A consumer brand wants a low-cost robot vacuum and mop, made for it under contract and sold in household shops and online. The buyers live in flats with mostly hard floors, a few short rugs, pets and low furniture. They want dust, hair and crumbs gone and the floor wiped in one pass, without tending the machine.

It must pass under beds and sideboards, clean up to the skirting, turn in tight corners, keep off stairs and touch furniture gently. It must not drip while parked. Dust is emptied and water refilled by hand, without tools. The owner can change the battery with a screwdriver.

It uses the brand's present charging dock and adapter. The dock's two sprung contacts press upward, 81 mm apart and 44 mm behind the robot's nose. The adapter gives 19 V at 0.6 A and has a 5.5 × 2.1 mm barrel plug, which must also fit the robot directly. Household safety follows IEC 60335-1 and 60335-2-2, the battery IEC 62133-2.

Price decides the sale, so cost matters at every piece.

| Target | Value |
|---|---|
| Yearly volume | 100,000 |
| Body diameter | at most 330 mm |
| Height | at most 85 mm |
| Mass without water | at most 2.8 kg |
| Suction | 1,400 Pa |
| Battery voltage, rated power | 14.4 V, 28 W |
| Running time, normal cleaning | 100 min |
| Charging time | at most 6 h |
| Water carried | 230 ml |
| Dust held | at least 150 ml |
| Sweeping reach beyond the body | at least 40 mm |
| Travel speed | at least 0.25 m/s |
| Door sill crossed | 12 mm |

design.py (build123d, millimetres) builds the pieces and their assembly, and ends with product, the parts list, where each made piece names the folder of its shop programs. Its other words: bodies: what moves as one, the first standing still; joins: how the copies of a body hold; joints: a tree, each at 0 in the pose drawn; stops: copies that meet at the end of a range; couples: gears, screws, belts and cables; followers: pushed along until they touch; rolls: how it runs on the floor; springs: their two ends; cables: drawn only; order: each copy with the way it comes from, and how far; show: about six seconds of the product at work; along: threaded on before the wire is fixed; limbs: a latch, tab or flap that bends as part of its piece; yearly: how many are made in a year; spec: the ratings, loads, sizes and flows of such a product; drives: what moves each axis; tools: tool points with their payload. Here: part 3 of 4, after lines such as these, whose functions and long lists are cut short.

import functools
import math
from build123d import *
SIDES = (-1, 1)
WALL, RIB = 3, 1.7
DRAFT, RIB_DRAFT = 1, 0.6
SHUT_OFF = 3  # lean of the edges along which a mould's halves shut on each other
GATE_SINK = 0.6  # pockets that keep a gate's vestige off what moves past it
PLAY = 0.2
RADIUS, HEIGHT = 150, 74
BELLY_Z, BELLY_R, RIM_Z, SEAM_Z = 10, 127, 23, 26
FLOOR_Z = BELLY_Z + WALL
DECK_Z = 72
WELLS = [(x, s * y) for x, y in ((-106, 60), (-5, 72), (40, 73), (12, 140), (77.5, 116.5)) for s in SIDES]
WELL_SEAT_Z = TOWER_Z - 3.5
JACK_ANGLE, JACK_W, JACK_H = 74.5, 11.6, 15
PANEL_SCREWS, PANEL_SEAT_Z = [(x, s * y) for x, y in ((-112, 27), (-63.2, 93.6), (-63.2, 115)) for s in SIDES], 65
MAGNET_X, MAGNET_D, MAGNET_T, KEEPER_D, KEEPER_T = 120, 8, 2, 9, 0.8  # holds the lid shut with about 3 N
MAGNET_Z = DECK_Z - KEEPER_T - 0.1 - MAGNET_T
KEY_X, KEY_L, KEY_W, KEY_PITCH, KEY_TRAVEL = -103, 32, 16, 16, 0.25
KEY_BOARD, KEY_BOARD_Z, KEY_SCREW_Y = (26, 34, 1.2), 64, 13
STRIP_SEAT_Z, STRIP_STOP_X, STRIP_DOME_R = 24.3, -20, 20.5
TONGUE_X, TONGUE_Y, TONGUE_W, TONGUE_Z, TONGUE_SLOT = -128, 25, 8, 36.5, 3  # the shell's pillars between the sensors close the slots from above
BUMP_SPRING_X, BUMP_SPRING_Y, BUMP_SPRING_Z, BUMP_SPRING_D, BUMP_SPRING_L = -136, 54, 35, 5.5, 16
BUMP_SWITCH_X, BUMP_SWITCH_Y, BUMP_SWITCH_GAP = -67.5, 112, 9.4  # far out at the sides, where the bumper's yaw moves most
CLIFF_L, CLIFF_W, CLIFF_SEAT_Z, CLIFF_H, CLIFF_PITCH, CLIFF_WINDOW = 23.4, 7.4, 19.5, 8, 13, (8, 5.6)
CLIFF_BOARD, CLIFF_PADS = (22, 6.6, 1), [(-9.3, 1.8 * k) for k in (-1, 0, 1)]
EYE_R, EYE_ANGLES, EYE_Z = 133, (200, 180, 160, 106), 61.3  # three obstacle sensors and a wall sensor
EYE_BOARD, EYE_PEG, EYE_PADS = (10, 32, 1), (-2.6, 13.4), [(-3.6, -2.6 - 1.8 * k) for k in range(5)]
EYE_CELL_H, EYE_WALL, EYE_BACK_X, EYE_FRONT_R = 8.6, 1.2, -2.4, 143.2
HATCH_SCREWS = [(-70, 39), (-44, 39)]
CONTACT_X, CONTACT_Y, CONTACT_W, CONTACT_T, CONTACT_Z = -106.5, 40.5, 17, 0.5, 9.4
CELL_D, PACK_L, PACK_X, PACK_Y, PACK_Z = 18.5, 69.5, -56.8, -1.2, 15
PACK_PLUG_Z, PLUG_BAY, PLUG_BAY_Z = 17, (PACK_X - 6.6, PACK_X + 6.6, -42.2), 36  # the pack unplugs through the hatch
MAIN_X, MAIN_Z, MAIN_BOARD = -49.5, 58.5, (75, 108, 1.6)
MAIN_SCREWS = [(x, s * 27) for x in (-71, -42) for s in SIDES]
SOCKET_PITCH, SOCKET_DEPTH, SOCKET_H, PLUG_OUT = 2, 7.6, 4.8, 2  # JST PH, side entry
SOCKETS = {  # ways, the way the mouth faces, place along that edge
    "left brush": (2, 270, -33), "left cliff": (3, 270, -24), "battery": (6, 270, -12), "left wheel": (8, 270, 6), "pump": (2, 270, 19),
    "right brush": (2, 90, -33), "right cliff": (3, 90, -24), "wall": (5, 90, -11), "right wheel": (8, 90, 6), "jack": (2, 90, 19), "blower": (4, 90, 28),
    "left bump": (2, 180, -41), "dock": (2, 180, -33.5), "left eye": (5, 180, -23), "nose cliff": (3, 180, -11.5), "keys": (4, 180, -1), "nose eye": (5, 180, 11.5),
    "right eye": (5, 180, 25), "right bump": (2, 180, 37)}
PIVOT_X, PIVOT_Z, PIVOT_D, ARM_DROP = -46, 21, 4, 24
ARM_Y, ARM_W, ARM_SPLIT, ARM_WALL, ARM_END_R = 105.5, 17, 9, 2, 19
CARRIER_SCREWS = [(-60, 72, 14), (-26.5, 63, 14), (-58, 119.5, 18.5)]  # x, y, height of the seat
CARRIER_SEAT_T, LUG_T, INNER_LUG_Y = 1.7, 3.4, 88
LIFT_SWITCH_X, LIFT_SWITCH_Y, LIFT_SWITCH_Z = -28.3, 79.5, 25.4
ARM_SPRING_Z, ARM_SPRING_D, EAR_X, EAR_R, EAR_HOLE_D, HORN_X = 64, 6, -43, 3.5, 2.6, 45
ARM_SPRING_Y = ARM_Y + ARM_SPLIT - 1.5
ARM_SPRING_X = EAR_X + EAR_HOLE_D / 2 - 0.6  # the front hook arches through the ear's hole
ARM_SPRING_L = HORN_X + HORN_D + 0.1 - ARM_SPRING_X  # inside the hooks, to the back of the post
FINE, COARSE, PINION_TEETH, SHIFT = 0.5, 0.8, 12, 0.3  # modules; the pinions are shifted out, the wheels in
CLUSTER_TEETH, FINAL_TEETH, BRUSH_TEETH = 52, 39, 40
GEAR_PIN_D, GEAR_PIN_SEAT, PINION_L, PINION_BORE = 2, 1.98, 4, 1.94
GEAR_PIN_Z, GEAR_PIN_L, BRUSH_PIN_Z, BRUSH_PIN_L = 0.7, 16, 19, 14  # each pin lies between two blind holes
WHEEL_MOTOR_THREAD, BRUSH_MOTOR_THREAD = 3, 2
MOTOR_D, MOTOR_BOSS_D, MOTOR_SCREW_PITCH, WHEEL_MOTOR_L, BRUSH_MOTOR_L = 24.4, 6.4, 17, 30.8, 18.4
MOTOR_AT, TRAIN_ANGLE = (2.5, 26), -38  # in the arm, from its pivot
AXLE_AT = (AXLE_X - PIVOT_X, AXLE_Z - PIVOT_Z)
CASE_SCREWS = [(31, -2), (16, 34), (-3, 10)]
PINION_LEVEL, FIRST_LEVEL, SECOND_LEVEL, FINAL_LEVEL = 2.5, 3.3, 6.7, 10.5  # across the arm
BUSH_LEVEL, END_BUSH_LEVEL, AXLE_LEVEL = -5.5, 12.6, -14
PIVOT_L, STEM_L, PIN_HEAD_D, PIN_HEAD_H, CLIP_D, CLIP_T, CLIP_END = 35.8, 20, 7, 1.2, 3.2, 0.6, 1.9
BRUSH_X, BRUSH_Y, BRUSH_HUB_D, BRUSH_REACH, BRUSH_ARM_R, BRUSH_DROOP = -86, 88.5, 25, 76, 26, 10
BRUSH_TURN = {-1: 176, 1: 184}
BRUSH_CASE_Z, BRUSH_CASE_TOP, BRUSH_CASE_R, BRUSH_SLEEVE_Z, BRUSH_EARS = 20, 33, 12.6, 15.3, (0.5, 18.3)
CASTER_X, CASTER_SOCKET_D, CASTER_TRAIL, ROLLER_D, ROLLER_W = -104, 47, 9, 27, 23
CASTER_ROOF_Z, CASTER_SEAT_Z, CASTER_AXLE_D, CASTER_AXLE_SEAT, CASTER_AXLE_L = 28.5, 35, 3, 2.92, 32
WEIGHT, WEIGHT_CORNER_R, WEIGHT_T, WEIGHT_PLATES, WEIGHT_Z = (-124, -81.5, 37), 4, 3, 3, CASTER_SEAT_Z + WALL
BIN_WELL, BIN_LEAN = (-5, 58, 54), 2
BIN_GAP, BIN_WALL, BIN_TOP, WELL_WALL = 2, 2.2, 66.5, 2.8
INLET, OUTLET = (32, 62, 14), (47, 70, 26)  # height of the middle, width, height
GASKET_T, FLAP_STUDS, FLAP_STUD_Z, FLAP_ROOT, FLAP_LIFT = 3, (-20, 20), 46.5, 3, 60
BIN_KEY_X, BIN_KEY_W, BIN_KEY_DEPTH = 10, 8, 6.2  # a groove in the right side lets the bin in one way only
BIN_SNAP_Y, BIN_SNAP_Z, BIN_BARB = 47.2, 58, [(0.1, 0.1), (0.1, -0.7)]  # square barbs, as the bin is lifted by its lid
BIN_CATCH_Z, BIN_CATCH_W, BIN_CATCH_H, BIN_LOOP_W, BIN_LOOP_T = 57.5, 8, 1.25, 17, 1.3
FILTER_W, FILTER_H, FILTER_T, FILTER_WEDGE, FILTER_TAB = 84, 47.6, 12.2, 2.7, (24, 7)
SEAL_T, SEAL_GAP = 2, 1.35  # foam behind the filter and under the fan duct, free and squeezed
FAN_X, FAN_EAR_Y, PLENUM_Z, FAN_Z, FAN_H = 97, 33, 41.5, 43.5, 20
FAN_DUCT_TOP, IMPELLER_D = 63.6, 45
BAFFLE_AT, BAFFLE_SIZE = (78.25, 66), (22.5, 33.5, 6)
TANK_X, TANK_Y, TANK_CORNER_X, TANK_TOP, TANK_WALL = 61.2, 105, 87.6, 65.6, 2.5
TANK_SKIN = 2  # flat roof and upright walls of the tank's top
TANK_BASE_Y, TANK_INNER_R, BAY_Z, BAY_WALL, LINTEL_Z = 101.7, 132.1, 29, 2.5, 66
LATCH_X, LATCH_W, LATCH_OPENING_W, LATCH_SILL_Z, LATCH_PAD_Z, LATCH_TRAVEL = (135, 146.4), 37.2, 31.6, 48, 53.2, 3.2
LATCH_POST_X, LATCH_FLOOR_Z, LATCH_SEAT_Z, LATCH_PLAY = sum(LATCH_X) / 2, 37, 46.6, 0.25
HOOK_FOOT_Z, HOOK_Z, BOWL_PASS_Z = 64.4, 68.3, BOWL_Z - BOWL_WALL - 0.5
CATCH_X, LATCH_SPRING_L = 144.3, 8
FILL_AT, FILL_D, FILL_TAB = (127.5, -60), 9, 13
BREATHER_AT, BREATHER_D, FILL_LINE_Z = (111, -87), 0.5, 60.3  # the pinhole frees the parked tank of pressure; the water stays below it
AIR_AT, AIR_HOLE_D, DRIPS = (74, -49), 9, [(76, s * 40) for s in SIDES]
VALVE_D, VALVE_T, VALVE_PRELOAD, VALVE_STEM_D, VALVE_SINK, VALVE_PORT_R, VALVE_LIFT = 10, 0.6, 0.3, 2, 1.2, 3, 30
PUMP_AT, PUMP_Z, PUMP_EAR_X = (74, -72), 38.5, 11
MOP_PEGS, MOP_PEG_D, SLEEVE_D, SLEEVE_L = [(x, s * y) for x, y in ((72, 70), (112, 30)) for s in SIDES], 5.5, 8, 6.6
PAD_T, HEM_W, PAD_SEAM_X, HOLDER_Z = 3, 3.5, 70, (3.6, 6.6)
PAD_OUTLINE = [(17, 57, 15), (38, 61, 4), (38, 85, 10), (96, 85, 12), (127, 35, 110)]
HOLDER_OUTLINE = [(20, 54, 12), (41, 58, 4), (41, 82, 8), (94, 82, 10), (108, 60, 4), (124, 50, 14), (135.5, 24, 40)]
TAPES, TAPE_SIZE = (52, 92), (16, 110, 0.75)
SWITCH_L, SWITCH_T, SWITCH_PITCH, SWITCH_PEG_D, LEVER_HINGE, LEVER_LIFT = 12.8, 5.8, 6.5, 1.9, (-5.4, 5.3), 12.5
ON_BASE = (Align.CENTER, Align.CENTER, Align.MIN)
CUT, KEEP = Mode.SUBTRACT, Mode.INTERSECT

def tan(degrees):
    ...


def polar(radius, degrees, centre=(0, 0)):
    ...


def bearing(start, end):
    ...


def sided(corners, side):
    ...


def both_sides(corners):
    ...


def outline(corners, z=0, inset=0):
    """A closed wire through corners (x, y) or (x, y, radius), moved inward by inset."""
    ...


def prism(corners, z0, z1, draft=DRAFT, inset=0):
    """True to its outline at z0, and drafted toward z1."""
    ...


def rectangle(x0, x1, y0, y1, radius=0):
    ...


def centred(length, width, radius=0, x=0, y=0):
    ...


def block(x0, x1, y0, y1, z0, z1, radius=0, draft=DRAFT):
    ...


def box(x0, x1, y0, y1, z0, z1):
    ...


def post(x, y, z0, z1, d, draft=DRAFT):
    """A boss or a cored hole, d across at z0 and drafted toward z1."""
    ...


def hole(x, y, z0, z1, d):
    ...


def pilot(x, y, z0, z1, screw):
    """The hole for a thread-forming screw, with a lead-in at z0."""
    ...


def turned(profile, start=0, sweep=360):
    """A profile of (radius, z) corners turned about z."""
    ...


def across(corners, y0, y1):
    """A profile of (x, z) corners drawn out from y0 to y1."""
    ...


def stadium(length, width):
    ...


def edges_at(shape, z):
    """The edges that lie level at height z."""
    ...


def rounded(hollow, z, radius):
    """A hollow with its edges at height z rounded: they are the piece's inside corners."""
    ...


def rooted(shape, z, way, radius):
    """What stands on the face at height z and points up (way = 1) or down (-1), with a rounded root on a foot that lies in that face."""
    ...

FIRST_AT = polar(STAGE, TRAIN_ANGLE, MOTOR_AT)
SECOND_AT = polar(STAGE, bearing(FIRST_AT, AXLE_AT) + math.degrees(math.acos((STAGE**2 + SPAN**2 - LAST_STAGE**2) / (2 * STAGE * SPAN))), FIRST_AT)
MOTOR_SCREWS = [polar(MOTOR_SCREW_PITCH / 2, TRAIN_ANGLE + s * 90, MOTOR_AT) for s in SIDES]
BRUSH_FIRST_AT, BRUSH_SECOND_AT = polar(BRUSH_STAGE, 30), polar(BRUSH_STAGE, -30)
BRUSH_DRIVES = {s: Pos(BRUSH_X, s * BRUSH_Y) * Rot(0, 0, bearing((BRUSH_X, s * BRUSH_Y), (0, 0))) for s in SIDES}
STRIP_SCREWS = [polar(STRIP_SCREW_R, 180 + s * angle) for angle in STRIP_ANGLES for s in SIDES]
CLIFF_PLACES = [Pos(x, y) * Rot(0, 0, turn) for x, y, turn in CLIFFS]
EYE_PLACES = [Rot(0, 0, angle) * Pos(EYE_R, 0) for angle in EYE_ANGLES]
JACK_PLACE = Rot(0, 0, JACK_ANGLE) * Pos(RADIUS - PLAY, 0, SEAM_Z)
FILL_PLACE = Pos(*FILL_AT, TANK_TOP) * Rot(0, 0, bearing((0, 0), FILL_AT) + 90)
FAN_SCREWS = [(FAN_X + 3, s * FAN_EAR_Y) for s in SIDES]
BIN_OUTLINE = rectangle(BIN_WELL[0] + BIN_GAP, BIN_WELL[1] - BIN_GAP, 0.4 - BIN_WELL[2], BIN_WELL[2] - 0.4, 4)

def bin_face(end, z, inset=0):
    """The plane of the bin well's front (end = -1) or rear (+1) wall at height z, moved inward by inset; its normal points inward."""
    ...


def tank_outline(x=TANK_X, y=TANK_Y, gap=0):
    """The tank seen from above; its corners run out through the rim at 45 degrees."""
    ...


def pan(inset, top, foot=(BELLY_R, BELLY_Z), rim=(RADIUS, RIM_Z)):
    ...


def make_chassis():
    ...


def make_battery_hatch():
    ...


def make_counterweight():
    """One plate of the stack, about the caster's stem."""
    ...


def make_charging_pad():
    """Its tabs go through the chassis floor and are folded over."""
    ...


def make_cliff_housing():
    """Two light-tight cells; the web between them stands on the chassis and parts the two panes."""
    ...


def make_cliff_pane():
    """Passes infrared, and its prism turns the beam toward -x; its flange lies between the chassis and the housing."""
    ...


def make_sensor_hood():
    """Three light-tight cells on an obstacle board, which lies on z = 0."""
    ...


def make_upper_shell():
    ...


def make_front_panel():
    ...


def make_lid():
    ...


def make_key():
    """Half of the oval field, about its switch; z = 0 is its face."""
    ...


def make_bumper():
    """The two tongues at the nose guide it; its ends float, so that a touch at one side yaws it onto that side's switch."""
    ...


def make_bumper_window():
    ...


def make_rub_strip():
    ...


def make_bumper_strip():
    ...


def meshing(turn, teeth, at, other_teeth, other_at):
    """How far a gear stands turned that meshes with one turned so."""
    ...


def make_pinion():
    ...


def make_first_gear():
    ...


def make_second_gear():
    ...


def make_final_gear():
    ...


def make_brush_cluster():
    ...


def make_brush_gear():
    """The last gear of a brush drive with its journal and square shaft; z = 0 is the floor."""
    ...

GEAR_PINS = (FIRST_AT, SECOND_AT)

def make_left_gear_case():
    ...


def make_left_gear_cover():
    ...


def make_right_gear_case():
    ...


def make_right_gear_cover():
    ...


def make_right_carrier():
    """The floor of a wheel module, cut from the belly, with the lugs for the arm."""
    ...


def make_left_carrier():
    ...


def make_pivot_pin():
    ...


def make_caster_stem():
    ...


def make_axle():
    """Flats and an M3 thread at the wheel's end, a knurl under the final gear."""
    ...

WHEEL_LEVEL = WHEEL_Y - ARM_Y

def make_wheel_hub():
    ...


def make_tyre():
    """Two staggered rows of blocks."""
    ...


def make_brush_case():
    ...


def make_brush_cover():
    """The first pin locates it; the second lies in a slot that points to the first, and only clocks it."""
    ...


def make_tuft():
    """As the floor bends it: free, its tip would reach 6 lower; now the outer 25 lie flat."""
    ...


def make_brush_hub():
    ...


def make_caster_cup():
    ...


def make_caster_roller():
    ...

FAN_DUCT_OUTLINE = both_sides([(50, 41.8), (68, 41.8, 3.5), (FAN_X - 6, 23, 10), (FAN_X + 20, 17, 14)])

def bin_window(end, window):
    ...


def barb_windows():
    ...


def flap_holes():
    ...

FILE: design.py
FILTER_PLACE = bin_face(1, FLOOR_Z + BIN_WALL + 0.3 + FILTER_H / 2, BIN_GAP + BIN_WALL + SEAL_GAP)


def filter_wedge(width, extra, height=FILTER_H):
    """The filter's room: thicker at the top, so that it wedges its gasket against the outlet."""
    thick = lambda y: FILTER_T + extra + (y + FILTER_H / 2) * tan(FILTER_WEDGE)
    low, high = -height / 2, height / 2
    return Plane.YZ * prism([(low, 0), (high, 0), (high, thick(high)), (low, thick(low))], -width / 2, width / 2, 0)


def keyed_outline():
    """The bin seen from above, with the groove for the well's rib."""
    y = BIN_OUTLINE[2][1]
    flank = [(BIN_KEY_W / 2, y, 2.4), (BIN_KEY_W / 2, y - BIN_KEY_DEPTH, 3)]
    return [*BIN_OUTLINE[:3], *[(BIN_KEY_X + x, *rest) for x, *rest in flank], *[(BIN_KEY_X - x, *rest) for x, *rest in flank[::-1]], BIN_OUTLINE[3]]

def make_dust_bin():
    rear = BIN_OUTLINE[1][0] - BIN_WALL
    w, front = FILTER_W / 2 + 0.2, rear - SEAL_GAP - FILTER_T
    guide = [(rear + 2.4, w), (rear + 2.4, w + 2.2), (front - 2.2, w + 2.2), (front - 2.2, w - 3), (front, w - 3), (front, w)]
    catch = Plane.YZ * prism([(0, 0.5), (0, -BIN_CATCH_H), (0.5, -BIN_CATCH_H), (3, 0), (3, 0.5)], -BIN_CATCH_W / 2, BIN_CATCH_W / 2, 0)
    with BuildPart() as dust_bin:
        add(prism(keyed_outline(), FLOOR_Z, BIN_TOP, -BIN_LEAN))
        room = prism(keyed_outline(), FLOOR_Z, BIN_TOP + 1, -BIN_LEAN, BIN_WALL) - box(-9, 70, -60, 60, 0, FLOOR_Z + BIN_WALL)
        room = rounded(room, FLOOR_Z + BIN_WALL, BIN_WALL / 2) - [prism(sided(guide, s), FLOOR_Z, 58, RIB_DRAFT) for s in SIDES]
        guide_roots = room.edges().filter_by(lambda edge: edge.length > 30 and (edge @ 0.5).X > rear and w < abs((edge @ 0.5).Y) < w + 2.2)
        add(room.fillet(0.9, guide_roots), mode=CUT)
        add([bin_window(-1, INLET), bin_window(1, OUTLET), *barb_windows(), *flap_holes()], mode=CUT)
        add(bin_face(-1, BIN_CATCH_Z, BIN_GAP) * catch)
    return dust_bin.part


BIN_GRIPS = [rectangle(5, 29, s * 5, s * 25, 6) for s in SIDES]
BIN_SNAPS = [bin_face(1, BIN_SNAP_Z, BIN_GAP + BIN_WALL) * Pos(s * BIN_SNAP_Y, 0) for s in SIDES]
BIN_LOOP_X = bin_face(-1, BIN_TOP, BIN_GAP).origin.X - 0.15


def hook_taper():
    """Between the leaning sides of a hook, which the notch over its barb shares."""
    return Plane.XZ * block(-1.75, 1.75, -5, 5, 3, -13, draft=-SHUT_OFF)


def snap_windows():
    """The notches in the lid's rim through which the mould forms the barbs and the loop's bar."""
    barb = Plane.YZ * prism([*BIN_BARB[::-1], (12, 0.75), (12, -4.3), (BIN_BARB[1][0], -4)], -3, 3, 0) & hook_taper()
    half = BIN_CATCH_W / 2 + 0.3
    return [*[place * barb for place in BIN_SNAPS], block(BIN_LOOP_X - 3, BIN_LOOP_X + 0.1, -half, half, BIN_CATCH_Z - 0.15, 70, draft=-SHUT_OFF)]


def make_bin_lid():
    """Two barbs hook into the rear wall; a loop in front snaps over the bin's catch, and a thumb pulls it off."""
    grown = (BIN_TOP - FLOOR_Z) * tan(BIN_LEAN)
    hook = Plane.YZ * prism([(9, 0.58), *BIN_BARB, (-0.4, -0.7), (-2.1, 0.3), (-2.1, 1.1), (9, 1.9)], -3, 3, 0) & hook_taper()
    with BuildPart() as lid:
        add(prism(BIN_OUTLINE, BIN_TOP, BIN_TOP + 2, DRAFT, -grown))
        lip = prism(keyed_outline(), BIN_TOP + 1, BIN_TOP - 3, BIN_LEAN, BIN_WALL + 0.05 - grown) - prism(keyed_outline(), BIN_TOP + 1.5, 60, -DRAFT, BIN_WALL + 1.5 - grown)
        add(lip - [block(50, 60, s * BIN_SNAP_Y - 3.3, s * BIN_SNAP_Y + 3.3, BIN_TOP, 60, draft=-DRAFT) for s in SIDES])  # slotted, so that the hooks bend freely
        add([rooted(rounded(prism(grip, BIN_TOP + 1, BIN_TOP - 8, 3, -1.8), BIN_TOP - 8, 2.8), BIN_TOP, -1, 1) for grip in BIN_GRIPS])
        add([rounded(prism(grip, BIN_TOP + 2.1, BIN_TOP - 6.2, 3), BIN_TOP - 6.2, 1) for grip in BIN_GRIPS], mode=CUT)  # finger pockets
        add([place * hook for place in BIN_SNAPS])
        add(block(BIN_LOOP_X - BIN_LOOP_T, BIN_LOOP_X + 2, -BIN_LOOP_W / 2, BIN_LOOP_W / 2, BIN_TOP, BIN_TOP + 2))
        add(block(BIN_LOOP_X - BIN_LOOP_T, BIN_LOOP_X, -BIN_LOOP_W / 2, BIN_LOOP_W / 2, BIN_TOP, BIN_CATCH_Z - 2.5, draft=RIB_DRAFT))
        add(snap_windows(), mode=CUT)
    return lid.part


def make_filter_frame():
    """Back to front, its pull tab lands on the bin's rim and keeps the lid open."""
    top = FILTER_T + FILTER_H * tan(FILTER_WEDGE)
    with BuildPart() as frame:
        add(filter_wedge(FILTER_W, 0) & prism(centred(FILTER_W, FILTER_H, 1), 0, 16, RIB_DRAFT))
        add(prism(centred(FILTER_W - 4.4, FILTER_H - 4.4), 2, 16, -RIB_DRAFT), mode=CUT)
        with GridLocations(25.4, 0, 3, 1):
            add(prism(centred(23.4, FILTER_H - 9, 1), -1, 3, 0), mode=CUT)
        add(block(-FILTER_TAB[0] / 2, FILTER_TAB[0] / 2, FILTER_H / 2 - 2, FILTER_H / 2 - 0.2, top - 1, top + FILTER_TAB[1], draft=RIB_DRAFT))
    return frame.part


def make_filter_media():
    """Pleated HEPA media."""
    pleats, half = 26, FILTER_W / 2 - 2.25
    ridge = [(half * (k / pleats - 1), 0 if k % 2 == 0 else 5.8) for k in range(2 * pleats + 1)]
    with BuildPart() as media:
        add(across([*ridge, *[(x, z + 1.2) for x, z in ridge[::-1]]], 2.25 - FILTER_H / 2, FILTER_H / 2 - 2.25))
    return media.part


def flat(outer, thickness, inner=None):
    """A piece cut from sheet."""
    with BuildPart() as sheet:
        with BuildSketch():
            add(Face(outline(outer)))
            if inner:
                add(Face(outline(inner)), mode=CUT)
        extrude(amount=thickness)
    return sheet.part


def make_prefilter():
    return flat(centred(FILTER_W - 3.8, FILTER_H - 3.8, 0.5), 3)


def gasket(window):
    return flat(centred(window[1] + 12, window[2] + 8.6, 3), GASKET_T, centred(window[1] + 2, window[2] + 1, 2))


def make_inlet_gasket():
    return gasket(INLET)


def make_outlet_gasket():
    return gasket(OUTLET)


def make_filter_gasket():
    """Seals the filter, and holds it in with about 5 N when the bin is tipped."""
    return flat(centred(FILTER_W - 1, FILTER_H - 0.6, 1), SEAL_T, centred(FILTER_W - 9, FILTER_H - 8.2, 1))


def make_duct_gasket():
    """A U under the fan duct's rim."""
    with BuildPart() as strip:
        with BuildSketch():
            add(Face(outline(FAN_DUCT_OUTLINE, 0, -0.5)))
            add(Face(outline(FAN_DUCT_OUTLINE, 0, 3.5)), mode=CUT)
            add(Face(outline(rectangle(40, BIN_WELL[1] + 1.8, -50, 50))), mode=CUT)
        extrude(amount=SEAL_T)
    return strip.part


def make_fan_gasket():
    with BuildPart() as ring:
        with BuildSketch():
            Circle(18)
            Circle(13, mode=CUT)
        extrude(amount=GASKET_T)
    return ring.part


def make_exhaust_foam():
    """Coarse and open: it stands across the exhaust channel and deadens the jet."""
    return flat(centred(*BAFFLE_SIZE[:2], 1), BAFFLE_SIZE[2])


def make_battery_foam():
    return flat(centred(32, 60, 2), 3)


def make_inlet_flap():
    """Hangs inside the bin's inlet on two studs; the air lifts it."""
    drop = FLAP_STUD_Z - INLET[0] + INLET[2] / 2 + 2
    with BuildPart() as flap:
        add(prism(rectangle(-INLET[1] / 2 - 2, INLET[1] / 2 + 2, -drop, 3, 2), 0, 0.8, 0))
        with Locations(*[(y, 0, 0) for y in FLAP_STUDS]):
            add(turned([(0, 0.4), (1.28, 0.4), (1.28, -BIN_WALL), (1.6, -BIN_WALL - 0.1), (0.9, -BIN_WALL - 1.1), (0, -BIN_WALL - 1.1)]))
    return flap.part


# Water tank and mop

TANK_BASE_OUTLINE = tank_outline(TANK_X + 0.4, TANK_BASE_Y)
TANK_ROOF_Z = BAY_Z - 0.5


def valve_seat(z, way, d):
    """A recess d across in the face at z, with the hole for a valve's stem and four ports round it."""
    ports = [hole(*polar(VALVE_PORT_R, 90 * k), z, z + way * 4, 1.5) for k in range(4)]
    return hole(0, 0, z - way, z + way * VALVE_SINK, d) + hole(0, 0, z, z + way * 4, VALVE_STEM_D) + ports


def make_tank_base():
    with BuildPart() as base:
        add(pan(0, SEAM_Z) & prism(TANK_BASE_OUTLINE, SEAM_Z, 5))
        room = pan(TANK_WALL, 30) & prism([corner[:2] for corner in TANK_BASE_OUTLINE], 30, 5, DRAFT, TANK_WALL - 0.07)
        wall_feet = room.edges().filter_by(lambda edge: edge.geom_type != GeomType.CIRCLE and abs((edge % 0.5).Z) < 0.7 and (edge @ 0.5).Z < SEAM_Z)
        add(room.fillet(TANK_WALL / 2, wall_feet) - [post(x, y, BELLY_Z, 19, SLEEVE_D + 4) for x, y in MOP_PEGS], mode=CUT)
        for k in range(4):
            r = 138.5 + 2.5 * k
            z = BELLY_Z + (r - BELLY_R) * (RIM_Z - BELLY_Z) / (RADIUS - BELLY_R)
            add(turned([(r - 0.5, z + 0.5), (r - 0.4, z - 0.5), (r + 0.4, z - 0.5), (r + 0.6, z + 1)], -10, 20))  # grip ribs
        add([post(x, y, BELLY_Z, BELLY_Z + SLEEVE_L + 0.2, SLEEVE_D) for x, y in MOP_PEGS] + [Pos(x, y) * valve_seat(BELLY_Z, 1, VALVE_D + 2) for x, y in DRIPS], mode=CUT)
    return base.part


def tank_tower(inset, z0, plan=tank_outline()):
    """The tall rear part of the tank."""
    ring = turned([(TANK_INNER_R + inset, z0), (RADIUS - inset, z0), (RADIUS - inset - 0.42, TANK_TOP - inset), (TANK_INNER_R + inset + 0.42, TANK_TOP - inset)], -60, 120)
    return ring & prism(plan, z0, TANK_TOP + 1, RIB_DRAFT, inset)


LATCH_POCKET = rectangle(*LATCH_X, -LATCH_W / 2, LATCH_W / 2, 1.3)


def tower_hollow():
    """The water's room in the tall part, on both sides of the latch and under it; the side without the fill plug keeps a cushion of air."""
    foot = SEAM_Z - 0.1
    room = tank_tower(TANK_SKIN, foot, both_sides([(TANK_CORNER_X + run, TANK_Y + run) for run in (-10, 80)]))
    room &= hole(0, 0, foot - 1, TANK_TOP - TANK_WALL, 2 * RADIUS)
    room -= prism(rectangle(128, 152, -LATCH_W / 2 - 2, LATCH_W / 2 + 2), TANK_TOP, LATCH_FLOOR_Z - 2, RIB_DRAFT)
    return room.fillet(TANK_WALL / 2, room.edges() - edges_at(room, foot))


def roof_hollow():
    """The water's room under the flat roof, inside the weld's lip; it runs out into the tall part."""
    return prism(TANK_BASE_OUTLINE, SEAM_Z - 0.1, TANK_ROOF_Z - TANK_SKIN, 30, TANK_WALL + 2) & hole(0, 0, 20, 40, RADIUS + TANK_INNER_R)


def make_tank_top():
    with BuildPart() as top:
        add(tank_tower(0, SEAM_Z))
        add(prism(tank_outline(), SEAM_Z, TANK_ROOF_Z, RIB_DRAFT) & hole(0, 0, 20, 40, 2 * RADIUS - 2))
        fillet(edges_at(top.part, TANK_ROOF_Z).sort_by(Axis.X)[-1], TANK_WALL / 2)
        lip = prism(TANK_BASE_OUTLINE, SEAM_Z + 1, SEAM_Z - 1.5, 0, TANK_WALL + 0.1) - prism(TANK_BASE_OUTLINE, SEAM_Z + 2, 20, 0, TANK_WALL + 1.5)
        add(lip & hole(0, 0, 20, 40, 2 * TANK_INNER_R))
        add([block(TANK_X + 1, TANK_X + 7, s * 88, s * 94, TANK_ROOF_Z - 0.5, BAY_Z - PLAY, draft=30) for s in SIDES])  # pads under the bay's roof keep the rear from sagging
        add(across([(TANK_X - 0.1, TANK_ROOF_Z - 0.8), (TANK_X + 0.8, TANK_ROOF_Z + 0.1), (TANK_X - 0.1, TANK_ROOF_Z + 0.1)], -110, 110), mode=CUT)  # clears the bay's rounded corner
        add(across([(TANK_X - 1, TANK_ROOF_Z - 1), (TANK_X + 2.5, TANK_ROOF_Z + 0.1), (TANK_X - 1, TANK_ROOF_Z + 0.1)], AIR_AT[1] - 8, AIR_AT[1] + 8), mode=CUT)  # lead-in for the air seal
        add([tower_hollow(), roof_hollow() - post(*AIR_AT, TANK_ROOF_Z, SEAM_Z - 1, VALVE_D + 5, 30)], mode=CUT)  # the air valve's seat keeps the full wall
        add([post(*BREATHER_AT, TANK_TOP - TANK_WALL - 0.1, TANK_TOP - 0.8, 3, 15), hole(*BREATHER_AT, TANK_TOP - 1, TANK_TOP + 1, BREATHER_D)], mode=CUT)
        add(turned([(RADIUS - 0.8, FILL_LINE_Z), (RADIUS + 1, FILL_LINE_Z), (RADIUS + 1, TANK_TOP + 1), (RADIUS - 0.9, TANK_TOP + 1)], -30, 10), mode=CUT)  # a shallow recess, whose ledge is the fill line
        add(rounded(prism(LATCH_POCKET, TANK_TOP + 0.1, LATCH_FLOOR_Z, RIB_DRAFT), LATCH_FLOOR_Z, 0.9) - post(LATCH_POST_X, 0, LATCH_FLOOR_Z - 1, LATCH_SEAT_Z + 0.1, 4.6, RIB_DRAFT), mode=CUT)
        add([block(x0, x1, -LATCH_OPENING_W / 2, LATCH_OPENING_W / 2, TANK_TOP + 1, z) for x0, x1, z in ((145, 155, LATCH_SILL_Z), (128, 137, BOWL_PASS_Z))], mode=CUT)  # for the finger, and for the shell's bowl
        add(block(LATCH_X[0] - GATE_SINK, 137, -3, 3, TANK_TOP, BOWL_PASS_Z - LATCH_TRAVEL - 2.5, 0.5, RIB_DRAFT), mode=CUT)  # the vestige of the latch's gate runs in this groove
        add([pilot(LATCH_POST_X, 0, LATCH_SEAT_Z + 0.1, LATCH_FLOOR_Z + 1, 2.2),
             FILL_PLACE * (hole(0, 0, -5, 1, FILL_D) + hole(0, 0, -1.2, 1, FILL_D + 3.6) + block(0, FILL_TAB + 6, -3.4, 3.4, -1.2, 1, 2, 0)), Pos(*AIR_AT) * valve_seat(TANK_ROOF_Z, -1, VALVE_D - 1.4)], mode=CUT)
    return top.part


def latch_hollows():
    """The finger's room over the pad, the notch for the shell's bowl, and the well in which the screw's head lies sunk."""
    between_cheeks = block(100, 200, -LATCH_OPENING_W / 2, LATCH_OPENING_W / 2, LATCH_PAD_Z, 70, draft=-SHUT_OFF)
    finger = between_cheeks & block(LATCH_X[0] + 2.1, 190, -30, 30, LATCH_PAD_Z - 1, 72, draft=-RIB_DRAFT)
    return [finger.fillet(0.9, finger.edges() - edges_at(finger, 70)), between_cheeks & box(110, LATCH_POST_X, -30, 30, BOWL_PASS_Z, 72),
            prism(centred(6.5, 6.5, 1, LATCH_POST_X), LATCH_SEAT_Z, 60, -RIB_DRAFT)]


def make_tank_latch():
    """A finger presses its pad down. The pocket guides it up to the foot of its two hooks, whose 27 degree ramps push it down as the tank goes home."""
    x0, x1, y = LATCH_X[0] + LATCH_PLAY, LATCH_X[1] - LATCH_PLAY, LATCH_W / 2 - LATCH_PLAY
    foot, under, ledge = LATCH_FLOOR_Z + LATCH_TRAVEL, LATCH_PAD_Z - 1.8, LATCH_OPENING_W / 2 - 0.7
    hook = across([(x0 + 0.8, HOOK_FOOT_Z), (CATCH_X - 0.15, HOOK_FOOT_Z), (CATCH_X - 0.25, HOOK_Z), (CATCH_X - 0.65, HOOK_Z)], -20, 20)
    with BuildPart() as latch:
        add(prism(rectangle(x0, x1, -y, y, 1.1), HOOK_FOOT_Z, foot, RIB_DRAFT))
        chamfer(edges_at(latch, foot), 0.5)
        add([hook & block(130, 150, s * 15, s * y, HOOK_FOOT_Z, 70, draft=RIB_DRAFT) for s in SIDES])
        add(block(x1 - 1, 155, -ledge, ledge, LATCH_PAD_Z, under) & post(0, 0, LATCH_PAD_Z + 1, 50, 2 * RADIUS - 1.2))
        room = block(x0 + 1.9, x1 - 1.9, 1.9 - y, y - 1.9, under, 38, 1, -RIB_DRAFT) - block(130, 150, -5, 5, LATCH_PAD_Z, LATCH_FLOOR_Z + LATCH_SPRING_L)
        add(rounded(room, under, 0.9), mode=CUT)
        add([*latch_hollows(), hole(LATCH_POST_X, 0, 40, 50, 5)], mode=CUT)
    return latch.part


def make_fill_plug():
    r = FILL_D / 2
    with BuildPart() as plug:
        add(turned([(0, -0.1), (r + 1.6, -0.1), (r + 1.6, -1.2), (r + 0.25, -1.2), (r + 0.25, -2.6), (r + 0.4, -3), (r - 0.5, -5.5), (r - 1.8, -5.5), (r - 1.9, -1.6), (0, -1.6)]))
        add(across([(r, -0.1), (FILL_TAB, -0.1), (FILL_TAB, -0.6), (FILL_TAB - 2, -1.2), (r, -1.2)], -3, 3))  # pull tab
    return plug.part


def make_tank_valve():
    """An umbrella that presses its rim on the seat at z = 0. It lifts at about 1.2 kPa, over twice the head of a full tank, and one way only."""
    r, stem, wall = VALVE_D / 2, VALVE_STEM_D / 2 + 0.05, VALVE_SINK - TANK_WALL
    with BuildPart() as valve:
        add(turned([(0, 0.7 + VALVE_T), (1.6, 0.7 + VALVE_T), (r, VALVE_T - VALVE_PRELOAD), (r, -VALVE_PRELOAD), (1.7, 0.7), (1.6, 0), (stem, 0),
                    (stem, wall), (stem + 0.5, wall), (stem + 0.5, wall - 0.3), (0.7, wall - 1.1), (0, wall - 1.1)]))
    return valve.part


def make_air_seal():
    """Sits in the roof of the tank bay, and grips the pump's tube; its lip bends on the tank's top, round the valve."""
    with BuildPart() as seal:
        add(turned([(5.4, -1.15), (6.1, -0.9), (5.4, 0), (AIR_HOLE_D / 2 + 0.3, 0), (AIR_HOLE_D / 2 + 0.3, WALL), (6, WALL), (5.9, WALL + 1.2), (3.7, WALL + 1.2), (3.5, WALL + 4.5), (1.8, WALL + 4.5), (1.8, 1), (4.3, 0.2)]))
    return seal.part


def make_peg_sleeve():
    """Sticks in the tank's floor; its bead grips a peg of the mop holder with about 10 N."""
    outer, bore, middle = SLEEVE_D / 2 + 0.15, MOP_PEG_D / 2 + 0.2, SLEEVE_L / 2
    with BuildPart() as bush:
        add(turned([(bore, 0), (outer, 0), (outer - 0.1, SLEEVE_L), (bore, SLEEVE_L), (bore - 0.05, middle + 1.6), (bore - 0.35, middle + 0.9), (bore - 0.4, middle), (bore - 0.35, middle - 0.9), (bore - 0.05, middle - 1.6)]))
    return bush.part


def make_mop_holder():
    z0, z1 = HOLDER_Z
    plan = both_sides(HOLDER_OUTLINE)
    with BuildPart() as holder:
        add(prism(plan, z0, BELLY_Z - 0.4))
        add(block(130, 137.5, -16, 16, z0, z1, 2))  # thumb tab
        ribs = [block(20, 136, y - 0.9, y + 0.9, z0, BELLY_Z - 0.4) for y in (-15, 15)] + [block(61, 62.8, -82, 82, z0, BELLY_Z - 0.4)]
        add(prism(plan, z1, BELLY_Z, -DRAFT, 1.9) - ribs, mode=CUT)
        add([post(x, y, z1 - 1, BELLY_Z, SLEEVE_D + 1.4) + post(x, y, BELLY_Z, 15.2, MOP_PEG_D) + post(x, y, 15.2, 16.2, MOP_PEG_D - 0.2, 30) for x, y in MOP_PEGS])
        add([post(x, y, z0, 14.5, 3.2, 2) for x, y in MOP_PEGS] + [hole(x, y, 0, 8, VALVE_D + 2) for x, y in DRIPS]
            + [prism(centred(TAPE_SIZE[0] + 0.6, TAPE_SIZE[1] + 0.6, 0, x), 2, PAD_T + 2 * TAPE_SIZE[2], 0) for x in TAPES], mode=CUT)
    return holder.part


def pad_blank():
    return prism(both_sides(PAD_OUTLINE), 0, PAD_T, 0, HEM_W)


def make_mop_pad():
    with BuildPart() as pad:
        add(pad_blank())
        add(box(PAD_SEAM_X - 0.8, PAD_SEAM_X + 0.8, -90, 90, -1, 0.15), mode=CUT)  # drawn in by a row of stitches
    return pad.part


def make_pad_binding():
    with BuildPart() as hem:
        add(prism(both_sides(PAD_OUTLINE), 0, PAD_T + 0.4, 0))
        add(prism(both_sides(PAD_OUTLINE), -1, 5, 0, HEM_W), mode=CUT)
        fillet(hem.edges().filter_by(Axis.Z, reverse=True), 1.2)
    return hem.part


def make_tape():
    return flat(centred(*TAPE_SIZE[:2]), TAPE_SIZE[2])


# Circuit boards, each about its middle


def board(size, holes):
    with BuildPart() as pcb:
        with BuildSketch():
            RectangleRounded(*size[:2], 1.5)
            for x, y, d in holes:
                with Locations((x, y)):
                    Circle(d / 2, mode=CUT)
        extrude(amount=size[2])
    return pcb.part


MAIN_HOLES = [(x - MAIN_X, y, 2.4) for x, y in MAIN_SCREWS]
KEY_HOLES = [(0, s * KEY_SCREW_Y, 2.4) for s in SIDES]
EYE_HOLES = [(0, 0, 2.4), (EYE_PEG[0], -EYE_PEG[1], 2)]
CLIFF_HOLES = [(0, 0, 2.4)]


def make_main_board():
    return board(MAIN_BOARD, MAIN_HOLES)


def make_key_board():
    return board(KEY_BOARD, KEY_HOLES)


def make_obstacle_board():
    return board(EYE_BOARD, EYE_HOLES)


def make_cliff_board():
    return board(CLIFF_BOARD, CLIFF_HOLES)


def socket_at(name):
    """The middle of a socket's mouth on the main board's edge."""
    _, facing, along = SOCKETS[name]
    return (-MAIN_BOARD[0] / 2, along) if facing == 180 else (along, math.copysign(MAIN_BOARD[1] / 2, 180 - facing))


def coil(d, wire, length):
    with BuildPart() as spring:
        with BuildSketch():
            Circle(d / 2)
            Circle(d / 2 - wire, mode=CUT)
        extrude(amount=length)
    return spring.part


ARM_SPRING_WIRE, BUMP_SPRING_WIRE, LATCH_SPRING_WIRE, LATCH_SPRING_D = 0.7, 0.35, 0.45, 6.2


def make_arm_spring():
    return coil(ARM_SPRING_D, ARM_SPRING_WIRE, ARM_SPRING_L)


def make_bumper_spring():
    return coil(BUMP_SPRING_D, BUMP_SPRING_WIRE, BUMP_SPRING_L)


def make_latch_spring():
    return coil(LATCH_SPRING_D, LATCH_SPRING_WIRE, LATCH_SPRING_L)


# Bought parts


def screw(d, length, head_d, head_h, point):
    with BuildPart() as part:
        add(turned([(0, -length), (0.1 * d if point else 0.38 * d, -length), (d / 2, (0.8 if point else 0.12) * d - length), (d / 2, 0), (head_d / 2, 0),
                    (head_d / 2, 0.5 * head_h), (0.32 * head_d, head_h), (0, head_h)]))
        add([Rot(0, 0, turn) * prism(centred(0.6 * head_d, 0.14 * head_d), head_h + 0.1, 0.3 * head_h, 5) for turn in (0, 90)], mode=CUT)
    return part.part


def tapping(d, length):
    return screw(d, length, 1.9 * d, 0.83 * d, True)


def sleeve(bore, d, length):
    with BuildPart() as part:
        Cylinder(d / 2, length, align=ON_BASE)
        if bore:
            Cylinder(bore / 2, length, align=ON_BASE, mode=CUT)
        if length > 2:
            chamfer(part.edges().filter_by(GeomType.CIRCLE), min(0.3, d / 10))
    return part.part


def make_clip():
    with BuildPart() as clip:
        with BuildSketch():
            Circle(3.5)
            Circle(CLIP_D / 2, mode=CUT)
            Polygon((0, -1.35), (4, -1.35), (4, 1.35), (0, 1.35), align=None, mode=CUT)
        extrude(amount=CLIP_T)
    return clip.part


def motor_can(length, thread):
    """The front face lies on z = 0, the can at -z, the two screws along y."""
    with BuildPart() as can:
        add(turned([(0, -length - 1.6), (3.5, -length - 1.6), (3.5, -length), (MOTOR_D / 2, -length, 0.5), (MOTOR_D / 2, 0, 0.9), (MOTOR_BOSS_D / 2, 0), (MOTOR_BOSS_D / 2, 1.7), (0, 1.7)]))
        add([block(s * 8.5 - 0.3, s * 8.5 + 0.3, -1.2, 1.2, -length, -length - 1.6, draft=0) for s in SIDES])  # terminals
        add([hole(0, 0, -50, 5, 2.04), *[hole(0, s * MOTOR_SCREW_PITCH / 2, -4, 1, thread) for s in SIDES]], mode=CUT)
    return can.part


def make_wheel_motor():
    return motor_can(WHEEL_MOTOR_L, WHEEL_MOTOR_THREAD)


def make_brush_motor():
    return motor_can(BRUSH_MOTOR_L, BRUSH_MOTOR_THREAD)


def make_wheel_motor_shaft():
    with BuildPart() as shaft:
        add(hole(0, 0, -WHEEL_MOTOR_L - 7.4, PINION_LEVEL + PINION_L, 2))
    return shaft.part


def make_brush_motor_shaft():
    with BuildPart() as shaft:
        add(hole(0, 0, -BRUSH_MOTOR_L - 1, PINION_L + 2.3, 2))
    return shaft.part


def make_encoder_board():
    top = -WHEEL_MOTOR_L - 1.6
    with BuildPart() as pcb:
        add(hole(0, 0, top, top - 1.4, 23.6))
        add([Rot(0, 0, turn) * box(8, 10.5, -2, 2, top - 1.4, top - 5) for turn in (180, 270)])  # Hall sensors
        add(hole(0, 0, -50, 0, 4), mode=CUT)
    return pcb.part


def make_encoder_magnet():
    with BuildPart() as disc:
        add(hole(0, 0, -WHEEL_MOTOR_L - 4, -WHEEL_MOTOR_L - 7, 14))
        add(hole(0, 0, -50, 0, 2), mode=CUT)
    return disc.part


def make_blower():
    """Scroll, motor cap and feet; the inlet faces down on z = 0, the outlet faces +y."""
    foot = PLENUM_Z - FAN_Z
    with BuildPart() as blower:
        add([hole(-1.5, 0, 0, FAN_H, 54), box(-28, -9, 0, 40, 0, FAN_H), post(0, 0, FAN_H, FAN_H + 4.5, 32, 10)])
        add([box(x - FAN_X - 3.4, x - FAN_X + 3.4, y * 0.7, y, 0, 2) + hole(x - FAN_X, y, foot, 2, 6.8) for x, y in FAN_SCREWS])
        add([hole(-1.5, 0, 1.5, FAN_H - 1.5, 51), box(-26.5, -10.5, 0, 41, 1.5, FAN_H - 1.5), hole(0, 0, -1, 2, 24), *[hole(x - FAN_X, y, -5, 5, 2.8) for x, y in FAN_SCREWS]], mode=CUT)
        add(hole(0, 0, FAN_H - 1, FAN_H - 8, 16))  # stator
        add(hole(0, 0, 5, FAN_H + 2, 3.06), mode=CUT)
    return blower.part


def make_impeller():
    r = IMPELLER_D / 2
    with BuildPart() as impeller:
        add(turned([(0, 7), (5, 7), (10, 10.5), (10.5, 16), (r, 16), (r, 17.5), (8.5, 17.5), (8.5, 11.8), (1.5, 11.8), (1.5, FAN_H + 1.9), (0, FAN_H + 1.9)]))
        with PolarLocations(0, 9):
            add(prism([(10.8, 0), (17.5, 3.2), polar(r - 0.1, 22), polar(r - 0.6, 24), (16.8, 3.9), (10.8, 1)], 3.5, 16.5, 0))
        add(turned([(12, 2.2), (r, 2.2), (r, 3.6), (12, 3.6)]))
    return impeller.part


def make_pump():
    """A diaphragm air pump that lies along y on its foot; the nozzle points to +y."""
    with BuildPart() as pump:
        add([Plane.XZ * hole(0, 9.5, 0, 26, 15.5), box(-8, 8, -8, 6, 0, 17.5), Plane.XZ * hole(0, 11.5, -5, -10, 2.6)])
        add(prism(stadium(2 * PUMP_EAR_X + 6, 6), 0, 2, 0))
        add([hole(s * PUMP_EAR_X, 0, -1, 3, 2.8) for s in SIDES], mode=CUT)
    return pump.part


def make_battery():
    """Four 18650 cells, two by two, in a sleeve; on its end a socket with the robot's plug in it."""
    with BuildPart() as pack:
        with Locations(*[(s * CELL_D / 2, 0, z) for s in SIDES for z in (CELL_D / 2, 1.5 * CELL_D)]):
            Cylinder(CELL_D / 2 - 0.01, PACK_L, rotation=(90, 0, 0))
        add(across(centred(2 * CELL_D - 1.6, 2 * CELL_D - 1.6, CELL_D / 2, 0, CELL_D), 0.3 - PACK_L / 2, PACK_L / 2 - 0.3))
        add(box(-5.95, 5.95, 0.5 - PACK_L / 2, 0.3 - PACK_L / 2 - SOCKET_H, PACK_PLUG_Z - PACK_Z, PACK_PLUG_Z - PACK_Z + SOCKET_DEPTH + PLUG_OUT))
    return pack.part


def make_jack():
    """Takes a 5.5 x 2.1 barrel plug; the face looks to +x."""
    with BuildPart() as jack:
        add([box(-13, 0, -JACK_W / 2, JACK_W / 2, 0, JACK_H), box(-5.3, -3.4, -8, 8, 0.2, JACK_H)])
        add(Plane.YZ * (hole(0, JACK_H / 2, 1, -10, 6.2) - hole(0, JACK_H / 2, -1.5, -11, 2)), mode=CUT)
    return jack.part


def socket(ways):
    """A JST PH side-entry socket with its keyed plug; the mouth is at x = 0."""
    half = SOCKET_PITCH * (ways - 1) / 2 + 1.95
    with BuildPart() as mated:
        add([box(-SOCKET_DEPTH, 0, -half, half, 0, SOCKET_H), box(0, PLUG_OUT, 0.1 - half, half - 0.1, 0.4, SOCKET_H - 0.3)])
        add([box(-3.5, 0, -half / 2, half / 2, SOCKET_H - 0.6, 6), box(-SOCKET_DEPTH, -6, 0.7 - half, half - 0.7, 3.2, 6)], mode=CUT)
    return mated.part


def make_switch():
    """Case and terminals of a 13 x 6 microswitch; the lever lies at +y."""
    with BuildPart() as case:
        add(prism(centred(SWITCH_L, 6.5, 0.4, 0, 1.75), 0, SWITCH_T, 0))
        add([prism(centred(0.5, 3.5, 0, k * 5.08, -3.25), 2.3, 3.5, 0) for k in (-1, 0, 1)])
        add([hole(k * SWITCH_PITCH / 2, 0, -1, 7, 2) for k in SIDES] + [hole(*LEVER_HINGE, 1.2, 4.6, 1.3)], mode=CUT)
    return case.part


def make_switch_lever():
    with BuildPart() as lever:
        with BuildSketch(Plane.XY.offset(1.3)):
            with Locations(Location((*LEVER_HINGE, 0), LEVER_LIFT)):
                Circle(0.6)
                Rectangle(10.8, 0.3, align=(Align.MIN, Align.CENTER))
        extrude(amount=3.2)
    return lever.part


def make_key_switch():
    with BuildPart() as body:
        add([box(-3, 3, -3, 3, 0, 3.5), *[box(s * 2.25 - 0.35, s * 2.25 + 0.35, -4.5, 4.5, 0, 0.3) for s in SIDES]])
        add([hole(0, 0, 2, 4, 3.6), hole(0, 0, 1.5 - KEY_TRAVEL, 2.5, 4.6)], mode=CUT)
    return body.part


def make_key_plunger():
    with BuildPart() as plunger:
        add([hole(0, 0, 1.5, 2.5, 4.5), hole(0, 0, 2.5, 4.3, 3.5), prism(centred(2.4, 2.4), 4.3, 7.3, 0)])
    return plunger.part


# Where the copies stand

FLIP = Rot(180, 0, 0)
FIRST_TURN = meshing(0, PINION_TEETH, MOTOR_AT, CLUSTER_TEETH, FIRST_AT)
SECOND_TURN = meshing(FIRST_TURN, PINION_TEETH, FIRST_AT, CLUSTER_TEETH, SECOND_AT)
AXLE_TURN = meshing(SECOND_TURN, PINION_TEETH, SECOND_AT, FINAL_TEETH, AXLE_AT)
MAIN_TOP, KEY_TOP = MAIN_Z + MAIN_BOARD[2], KEY_BOARD_Z + KEY_BOARD[2]
EYE_FACES = [place * Pos(0, 0, EYE_Z - EYE_BOARD[2]) * FLIP for place in EYE_PLACES]
VALVE_PLACES = [Pos(*AIR_AT, SEAM_Z) * FLIP, *[Pos(x, y, BELLY_Z + VALVE_SINK) * FLIP for x, y in DRIPS]]  # air goes in, water out
WEIGHT_TOP = WEIGHT_Z + WEIGHT_PLATES * WEIGHT_T
CLIFF_TOP = CLIFF_SEAT_Z + CLIFF_H + CLIFF_BOARD[2]
BRUSH_MOTOR_Z = BRUSH_CASE_TOP + 2
KEY_XS = [KEY_X + s * KEY_PITCH / 2 for s in SIDES]
BUMP_SWITCHES = {s: Location(Plane((BUMP_SWITCH_X, s * BUMP_SWITCH_Y, TONGUE_Z - s * SWITCH_T / 2), x_dir=(0, s, 0), z_dir=(0, 0, s))) for s in SIDES}
LIFT_SWITCHES = {s: Location(Plane((LIFT_SWITCH_X, s * (LIFT_SWITCH_Y - SWITCH_T / 2) - SWITCH_T / 2, LIFT_SWITCH_Z), x_dir=(-1, 0, 0), z_dir=(0, 1, 0))) for s in SIDES}
FLAP_PLACE = bin_face(-1, FLAP_STUD_Z, BIN_GAP + BIN_WALL)
REARWARD = Rot(0, 90, 0)
SOCKET_SIZES = sorted({ways for ways, _, _ in SOCKETS.values()})

def in_arm(side, at=(0, 0), level=0, turn=0):
    arm = Location(Plane((PIVOT_X, side * ARM_Y, PIVOT_Z), x_dir=(1, 0, 0), z_dir=(0, side, 0)))
    return arm * Pos(at[0], -side * at[1], level) * Rot(0, 0, -side * turn)


def in_drive(side, at=(0, 0), z=0, turn=0):
    return BRUSH_DRIVES[side] * Pos(*at, z) * Rot(0, 0, turn)


def brush_turns(side):
    """Brush, second cluster, first cluster and pinion, in the drive."""
    brush = BRUSH_TURN[side] - bearing((BRUSH_X, side * BRUSH_Y), (0, 0))
    second = meshing(brush, BRUSH_TEETH, (0, 0), PINION_TEETH, BRUSH_SECOND_AT)
    first = meshing(second, BRUSH_TEETH, BRUSH_SECOND_AT, PINION_TEETH, BRUSH_FIRST_AT)
    return brush, second, first, meshing(first, BRUSH_TEETH, BRUSH_FIRST_AT, PINION_TEETH, (0, 0))


def socket_place(name):
    x, y = socket_at(name)
    return Pos(MAIN_X + x, y, MAIN_TOP) * Rot(0, 0, SOCKETS[name][1])


def sockets_of(ways):
    return [name for name in SOCKETS if SOCKETS[name][0] == ways]


def point(place, x=0, y=0, z=0):
    return [round(v, 3) for v in (place * Pos(x, y, z)).position]


if __name__ == "__main__":
    pinion, first_gear, second_gear, final_gear, brush_cluster, brush_gear = make_pinion(), make_first_gear(), make_second_gear(), make_final_gear(), make_brush_cluster(), make_brush_gear()
    axle, wheel_hub, tyre, pivot_pin, clip, arm_spring = make_axle(), make_wheel_hub(), make_tyre(), make_pivot_pin(), make_clip(), make_arm_spring()
    wheel_motor, wheel_shaft, encoder_board, encoder_magnet = make_wheel_motor(), make_wheel_motor_shaft(), make_encoder_board(), make_encoder_magnet()
    brush_case, brush_cover, brush_hub, tuft, brush_motor, brush_shaft = make_brush_case(), make_brush_cover(), make_brush_hub(), make_tuft(), make_brush_motor(), make_brush_motor_shaft()
    switch, lever, key, key_switch, key_plunger = make_switch(), make_switch_lever(), make_key(), make_key_switch(), make_key_plunger()
    charging_pad, cliff_housing, cliff_pane, cliff_board, eye_board = make_charging_pad(), make_cliff_housing(), make_cliff_pane(), make_cliff_board(), make_obstacle_board()
    bumper_spring, valve, peg_sleeve, tape = make_bumper_spring(), make_tank_valve(), make_peg_sleeve(), make_tape()
    axle_bush, end_bush, gear_pin, brush_pin = sleeve(6, 10, 10), sleeve(3, 6, 4), sleeve(0, GEAR_PIN_D, GEAR_PIN_L), sleeve(0, GEAR_PIN_D, BRUSH_PIN_L)
    st17_10, st22_6, st22_9, st25_8, st25_10, st25_13, st29_13 = tapping(1.7, 10), tapping(2.2, 6.5), tapping(2.2, 9.5), tapping(2.5, 8), tapping(2.5, 10), tapping(2.5, 13), tapping(2.9, 13)
    sensor_hood, counterweight, st22_16, st29_16 = make_sensor_hood(), make_counterweight(), tapping(2.2, 16), tapping(2.9, 16)
    m2_4, m3_5, m3_8 = screw(2, 4, 4, 1.6, False), screw(3, 5, 5.6, 2.4, False), screw(3, 8, 5.6, 2.4, False)
    plugs = {ways: socket(ways) for ways in SOCKET_SIZES}
    origin, caster = Pos(0, 0, 0), Pos(CASTER_X, 0, 0)
    assembly = Compound(children=[
        origin * make_chassis(),  # Chassis-1
        origin * make_upper_shell(),  # Upper shell-1
        *[Pos(x, y, WELL_SEAT_Z) * FLIP * st29_13 for x, y in WELLS],  # Shell screw
        origin * make_front_panel(),  # Front panel-1
        *[Pos(x, y, PANEL_SEAT_Z) * FLIP * st22_6 for x, y in PANEL_SCREWS],  # Panel screw
        origin * make_lid(),  # Lid-1
        Pos(MAGNET_X, 0, MAGNET_Z) * sleeve(0, MAGNET_D, MAGNET_T),  # Lid magnet-1
        Pos(MAGNET_X, 0, DECK_Z - KEEPER_T) * sleeve(4.3, KEEPER_D, KEEPER_T),  # Lid keeper-1
        *[Pos(x, 0, HEIGHT) * Rot(0, 0, turn) * key for x, turn in zip(KEY_XS, (180, 0))],  # Key
        Pos(KEY_X, 0, KEY_BOARD_Z) * make_key_board(),  # Key board-1
        *[Pos(x, 0, KEY_TOP) * key_switch for x in KEY_XS],  # Key switch
        *[Pos(x, 0, KEY_TOP) * key_plunger for x in KEY_XS],  # Key switch plunger
        *[Pos(KEY_X, s * KEY_SCREW_Y, KEY_BOARD_Z) * FLIP * st22_6 for s in SIDES],  # Key board screw
        *[place * Pos(0, 0, EYE_Z) * FLIP * eye_board for place in EYE_PLACES],  # Obstacle board
        *[face * sensor_hood for face in EYE_FACES],  # Sensor hood
        *[face * Pos(0, 0, EYE_CELL_H + EYE_WALL) * st22_16 for face in EYE_FACES],  # Obstacle board screw
        origin * make_bumper(),  # Bumper-1
        origin * make_bumper_window(),  # Bumper window-1
        origin * make_rub_strip(),  # Rub strip-1
        origin * make_bumper_strip(),  # Bumper strip-1
        *[Pos(x, y, STRIP_SEAT_Z) * FLIP * st22_6 for x, y in STRIP_SCREWS],  # Strip screw
        *[Pos(BUMP_SPRING_X, s * BUMP_SPRING_Y, BUMP_SPRING_Z) * REARWARD * bumper_spring for s in SIDES],  # Bumper spring
        *[BUMP_SWITCHES[s] * switch for s in SIDES],  # Bump switch
        *[BUMP_SWITCHES[s] * lever for s in SIDES],  # Bump switch lever
        *[Pos(BUMP_SWITCH_X, s * (BUMP_SWITCH_Y - SWITCH_PITCH / 2), TONGUE_Z + SWITCH_T / 2) * st17_10 for s in SIDES],  # Bump switch screw
        *[Pos(CONTACT_X, s * CONTACT_Y, CONTACT_Z) * charging_pad for s in SIDES],  # Charging pad
        JACK_PLACE * make_jack(),  # Charging jack-1
        *[place * Pos(k * CLIFF_PITCH / 2, 0, CLIFF_SEAT_Z) * Rot(0, 0, 90 - 90 * k) * cliff_pane for place in CLIFF_PLACES for k in SIDES],  # Cliff pane
        *[place * Pos(0, 0, CLIFF_SEAT_Z) * cliff_housing for place in CLIFF_PLACES],  # Cliff housing
        *[place * Pos(0, 0, CLIFF_TOP) * FLIP * cliff_board for place in CLIFF_PLACES],  # Cliff board
        *[place * Pos(0, 0, CLIFF_TOP) * st22_6 for place in CLIFF_PLACES],  # Cliff board screw
        Pos(MAIN_X, 0, MAIN_Z) * make_main_board(),  # Main board-1
        *[Pos(x, y, MAIN_TOP) * st22_6 for x, y in MAIN_SCREWS],  # Main board screw
        *[socket_place(name) * plugs[2] for name in sockets_of(2)],  # Socket 2-way
        *[socket_place(name) * plugs[3] for name in sockets_of(3)],  # Socket 3-way
        *[socket_place(name) * plugs[4] for name in sockets_of(4)],  # Socket 4-way
        *[socket_place(name) * plugs[5] for name in sockets_of(5)],  # Socket 5-way
        *[socket_place(name) * plugs[6] for name in sockets_of(6)],  # Socket 6-way
        *[socket_place(name) * plugs[8] for name in sockets_of(8)],  # Socket 8-way
        Pos(PACK_X, PACK_Y, PACK_Z) * make_battery(),  # Battery-1
        Pos(PACK_X, PACK_Y, FLOOR_Z) * make_battery_foam(),  # Battery foam-1
        origin * make_battery_hatch(),  # Battery hatch-1
        *[Pos(x, y, BELLY_Z + 1.2) * FLIP * st25_8 for x, y in HATCH_SCREWS],  # Hatch screw
        origin * make_left_carrier(),  # Left carrier-1
        origin * make_right_carrier(),  # Right carrier-1
        *[Pos(x, s * y, z - CARRIER_SEAT_T) * FLIP * st25_8 for s in SIDES for x, y, z in CARRIER_SCREWS],  # Carrier screw
        *[LIFT_SWITCHES[s] * switch for s in SIDES],  # Lift switch
        *[LIFT_SWITCHES[s] * lever for s in SIDES],  # Lift switch lever
        *[Pos(LIFT_SWITCH_X + SWITCH_PITCH / 2, s * LIFT_SWITCH_Y, LIFT_SWITCH_Z) * Rot(-90 * s, 0, 0) * st17_10 for s in SIDES],  # Lift switch screw
        *[in_arm(s, level=ARM_W - PIN_HEAD_H - PLAY) * pivot_pin for s in SIDES],  # Pivot pin
        *[in_arm(s, level=ARM_W - PIN_HEAD_H - PLAY - PIVOT_L + CLIP_END) * clip for s in SIDES],  # Pivot clip
        *[Pos(ARM_SPRING_X, s * ARM_SPRING_Y, ARM_SPRING_Z) * REARWARD * arm_spring for s in SIDES],  # Arm spring
        in_arm(-1) * make_left_gear_case(),  # Left gear case-1
        in_arm(1) * make_right_gear_case(),  # Right gear case-1
        in_arm(-1) * make_left_gear_cover(),  # Left gear cover-1
        in_arm(1) * make_right_gear_cover(),  # Right gear cover-1
        *[in_arm(s, at, ARM_W - ARM_WALL - 2) * st22_9 for s in SIDES for at in CASE_SCREWS],  # Case screw
        *[in_arm(s, MOTOR_AT, 0, TRAIN_ANGLE) * wheel_motor for s in SIDES],  # Wheel motor
        *[in_arm(s, MOTOR_AT) * wheel_shaft for s in SIDES],  # Wheel motor shaft
        *[in_arm(s, MOTOR_AT, 0, 45 * (s - 1)) * encoder_board for s in SIDES],  # Encoder board
        *[in_arm(s, MOTOR_AT) * encoder_magnet for s in SIDES],  # Encoder magnet
        *[in_arm(s, at, ARM_WALL) * m3_5 for s in SIDES for at in MOTOR_SCREWS],  # Wheel motor screw
        *[in_arm(s, MOTOR_AT, PINION_LEVEL) * pinion for s in SIDES],  # Wheel pinion
        *[in_arm(s, FIRST_AT, FIRST_LEVEL, FIRST_TURN) * first_gear for s in SIDES],  # First gear
        *[in_arm(s, SECOND_AT, SECOND_LEVEL, SECOND_TURN) * second_gear for s in SIDES],  # Second gear
        *[in_arm(s, AXLE_AT, FINAL_LEVEL, AXLE_TURN) * final_gear for s in SIDES],  # Final gear
        *[in_arm(s, at, GEAR_PIN_Z) * gear_pin for s in SIDES for at in GEAR_PINS],  # Gear pin
        *[in_arm(s, AXLE_AT, BUSH_LEVEL) * axle_bush for s in SIDES],  # Axle bush
        *[in_arm(s, AXLE_AT, END_BUSH_LEVEL) * end_bush for s in SIDES],  # End bush
        *[in_arm(s, AXLE_AT, AXLE_LEVEL) * axle for s in SIDES],  # Axle
        *[in_arm(s, AXLE_AT, WHEEL_LEVEL) * wheel_hub for s in SIDES],  # Wheel hub
        *[in_arm(s, AXLE_AT, WHEEL_LEVEL) * tyre for s in SIDES],  # Tyre
        *[in_arm(s, AXLE_AT, AXLE_LEVEL - 2) * FLIP * m3_8 for s in SIDES],  # Wheel screw
        caster * make_caster_cup(),  # Caster cup-1
        caster * Pos(0, 0, CASTER_ROOF_Z) * FLIP * make_caster_stem(),  # Caster stem-1
        caster * Pos(0, 0, CASTER_ROOF_Z + STEM_L - CLIP_END - CLIP_T) * clip,  # Caster clip-1
        caster * Pos(CASTER_TRAIL, 0, ROLLER_D / 2) * Rot(90, 0, 0) * make_caster_roller(),  # Caster roller-1
        caster * Pos(CASTER_TRAIL, CASTER_AXLE_L / 2, ROLLER_D / 2) * Rot(90, 0, 0) * sleeve(0, CASTER_AXLE_D, CASTER_AXLE_L),  # Caster axle-1
        *[caster * Pos(0, 0, WEIGHT_Z + k * WEIGHT_T) * counterweight for k in range(WEIGHT_PLATES)],  # Counterweight
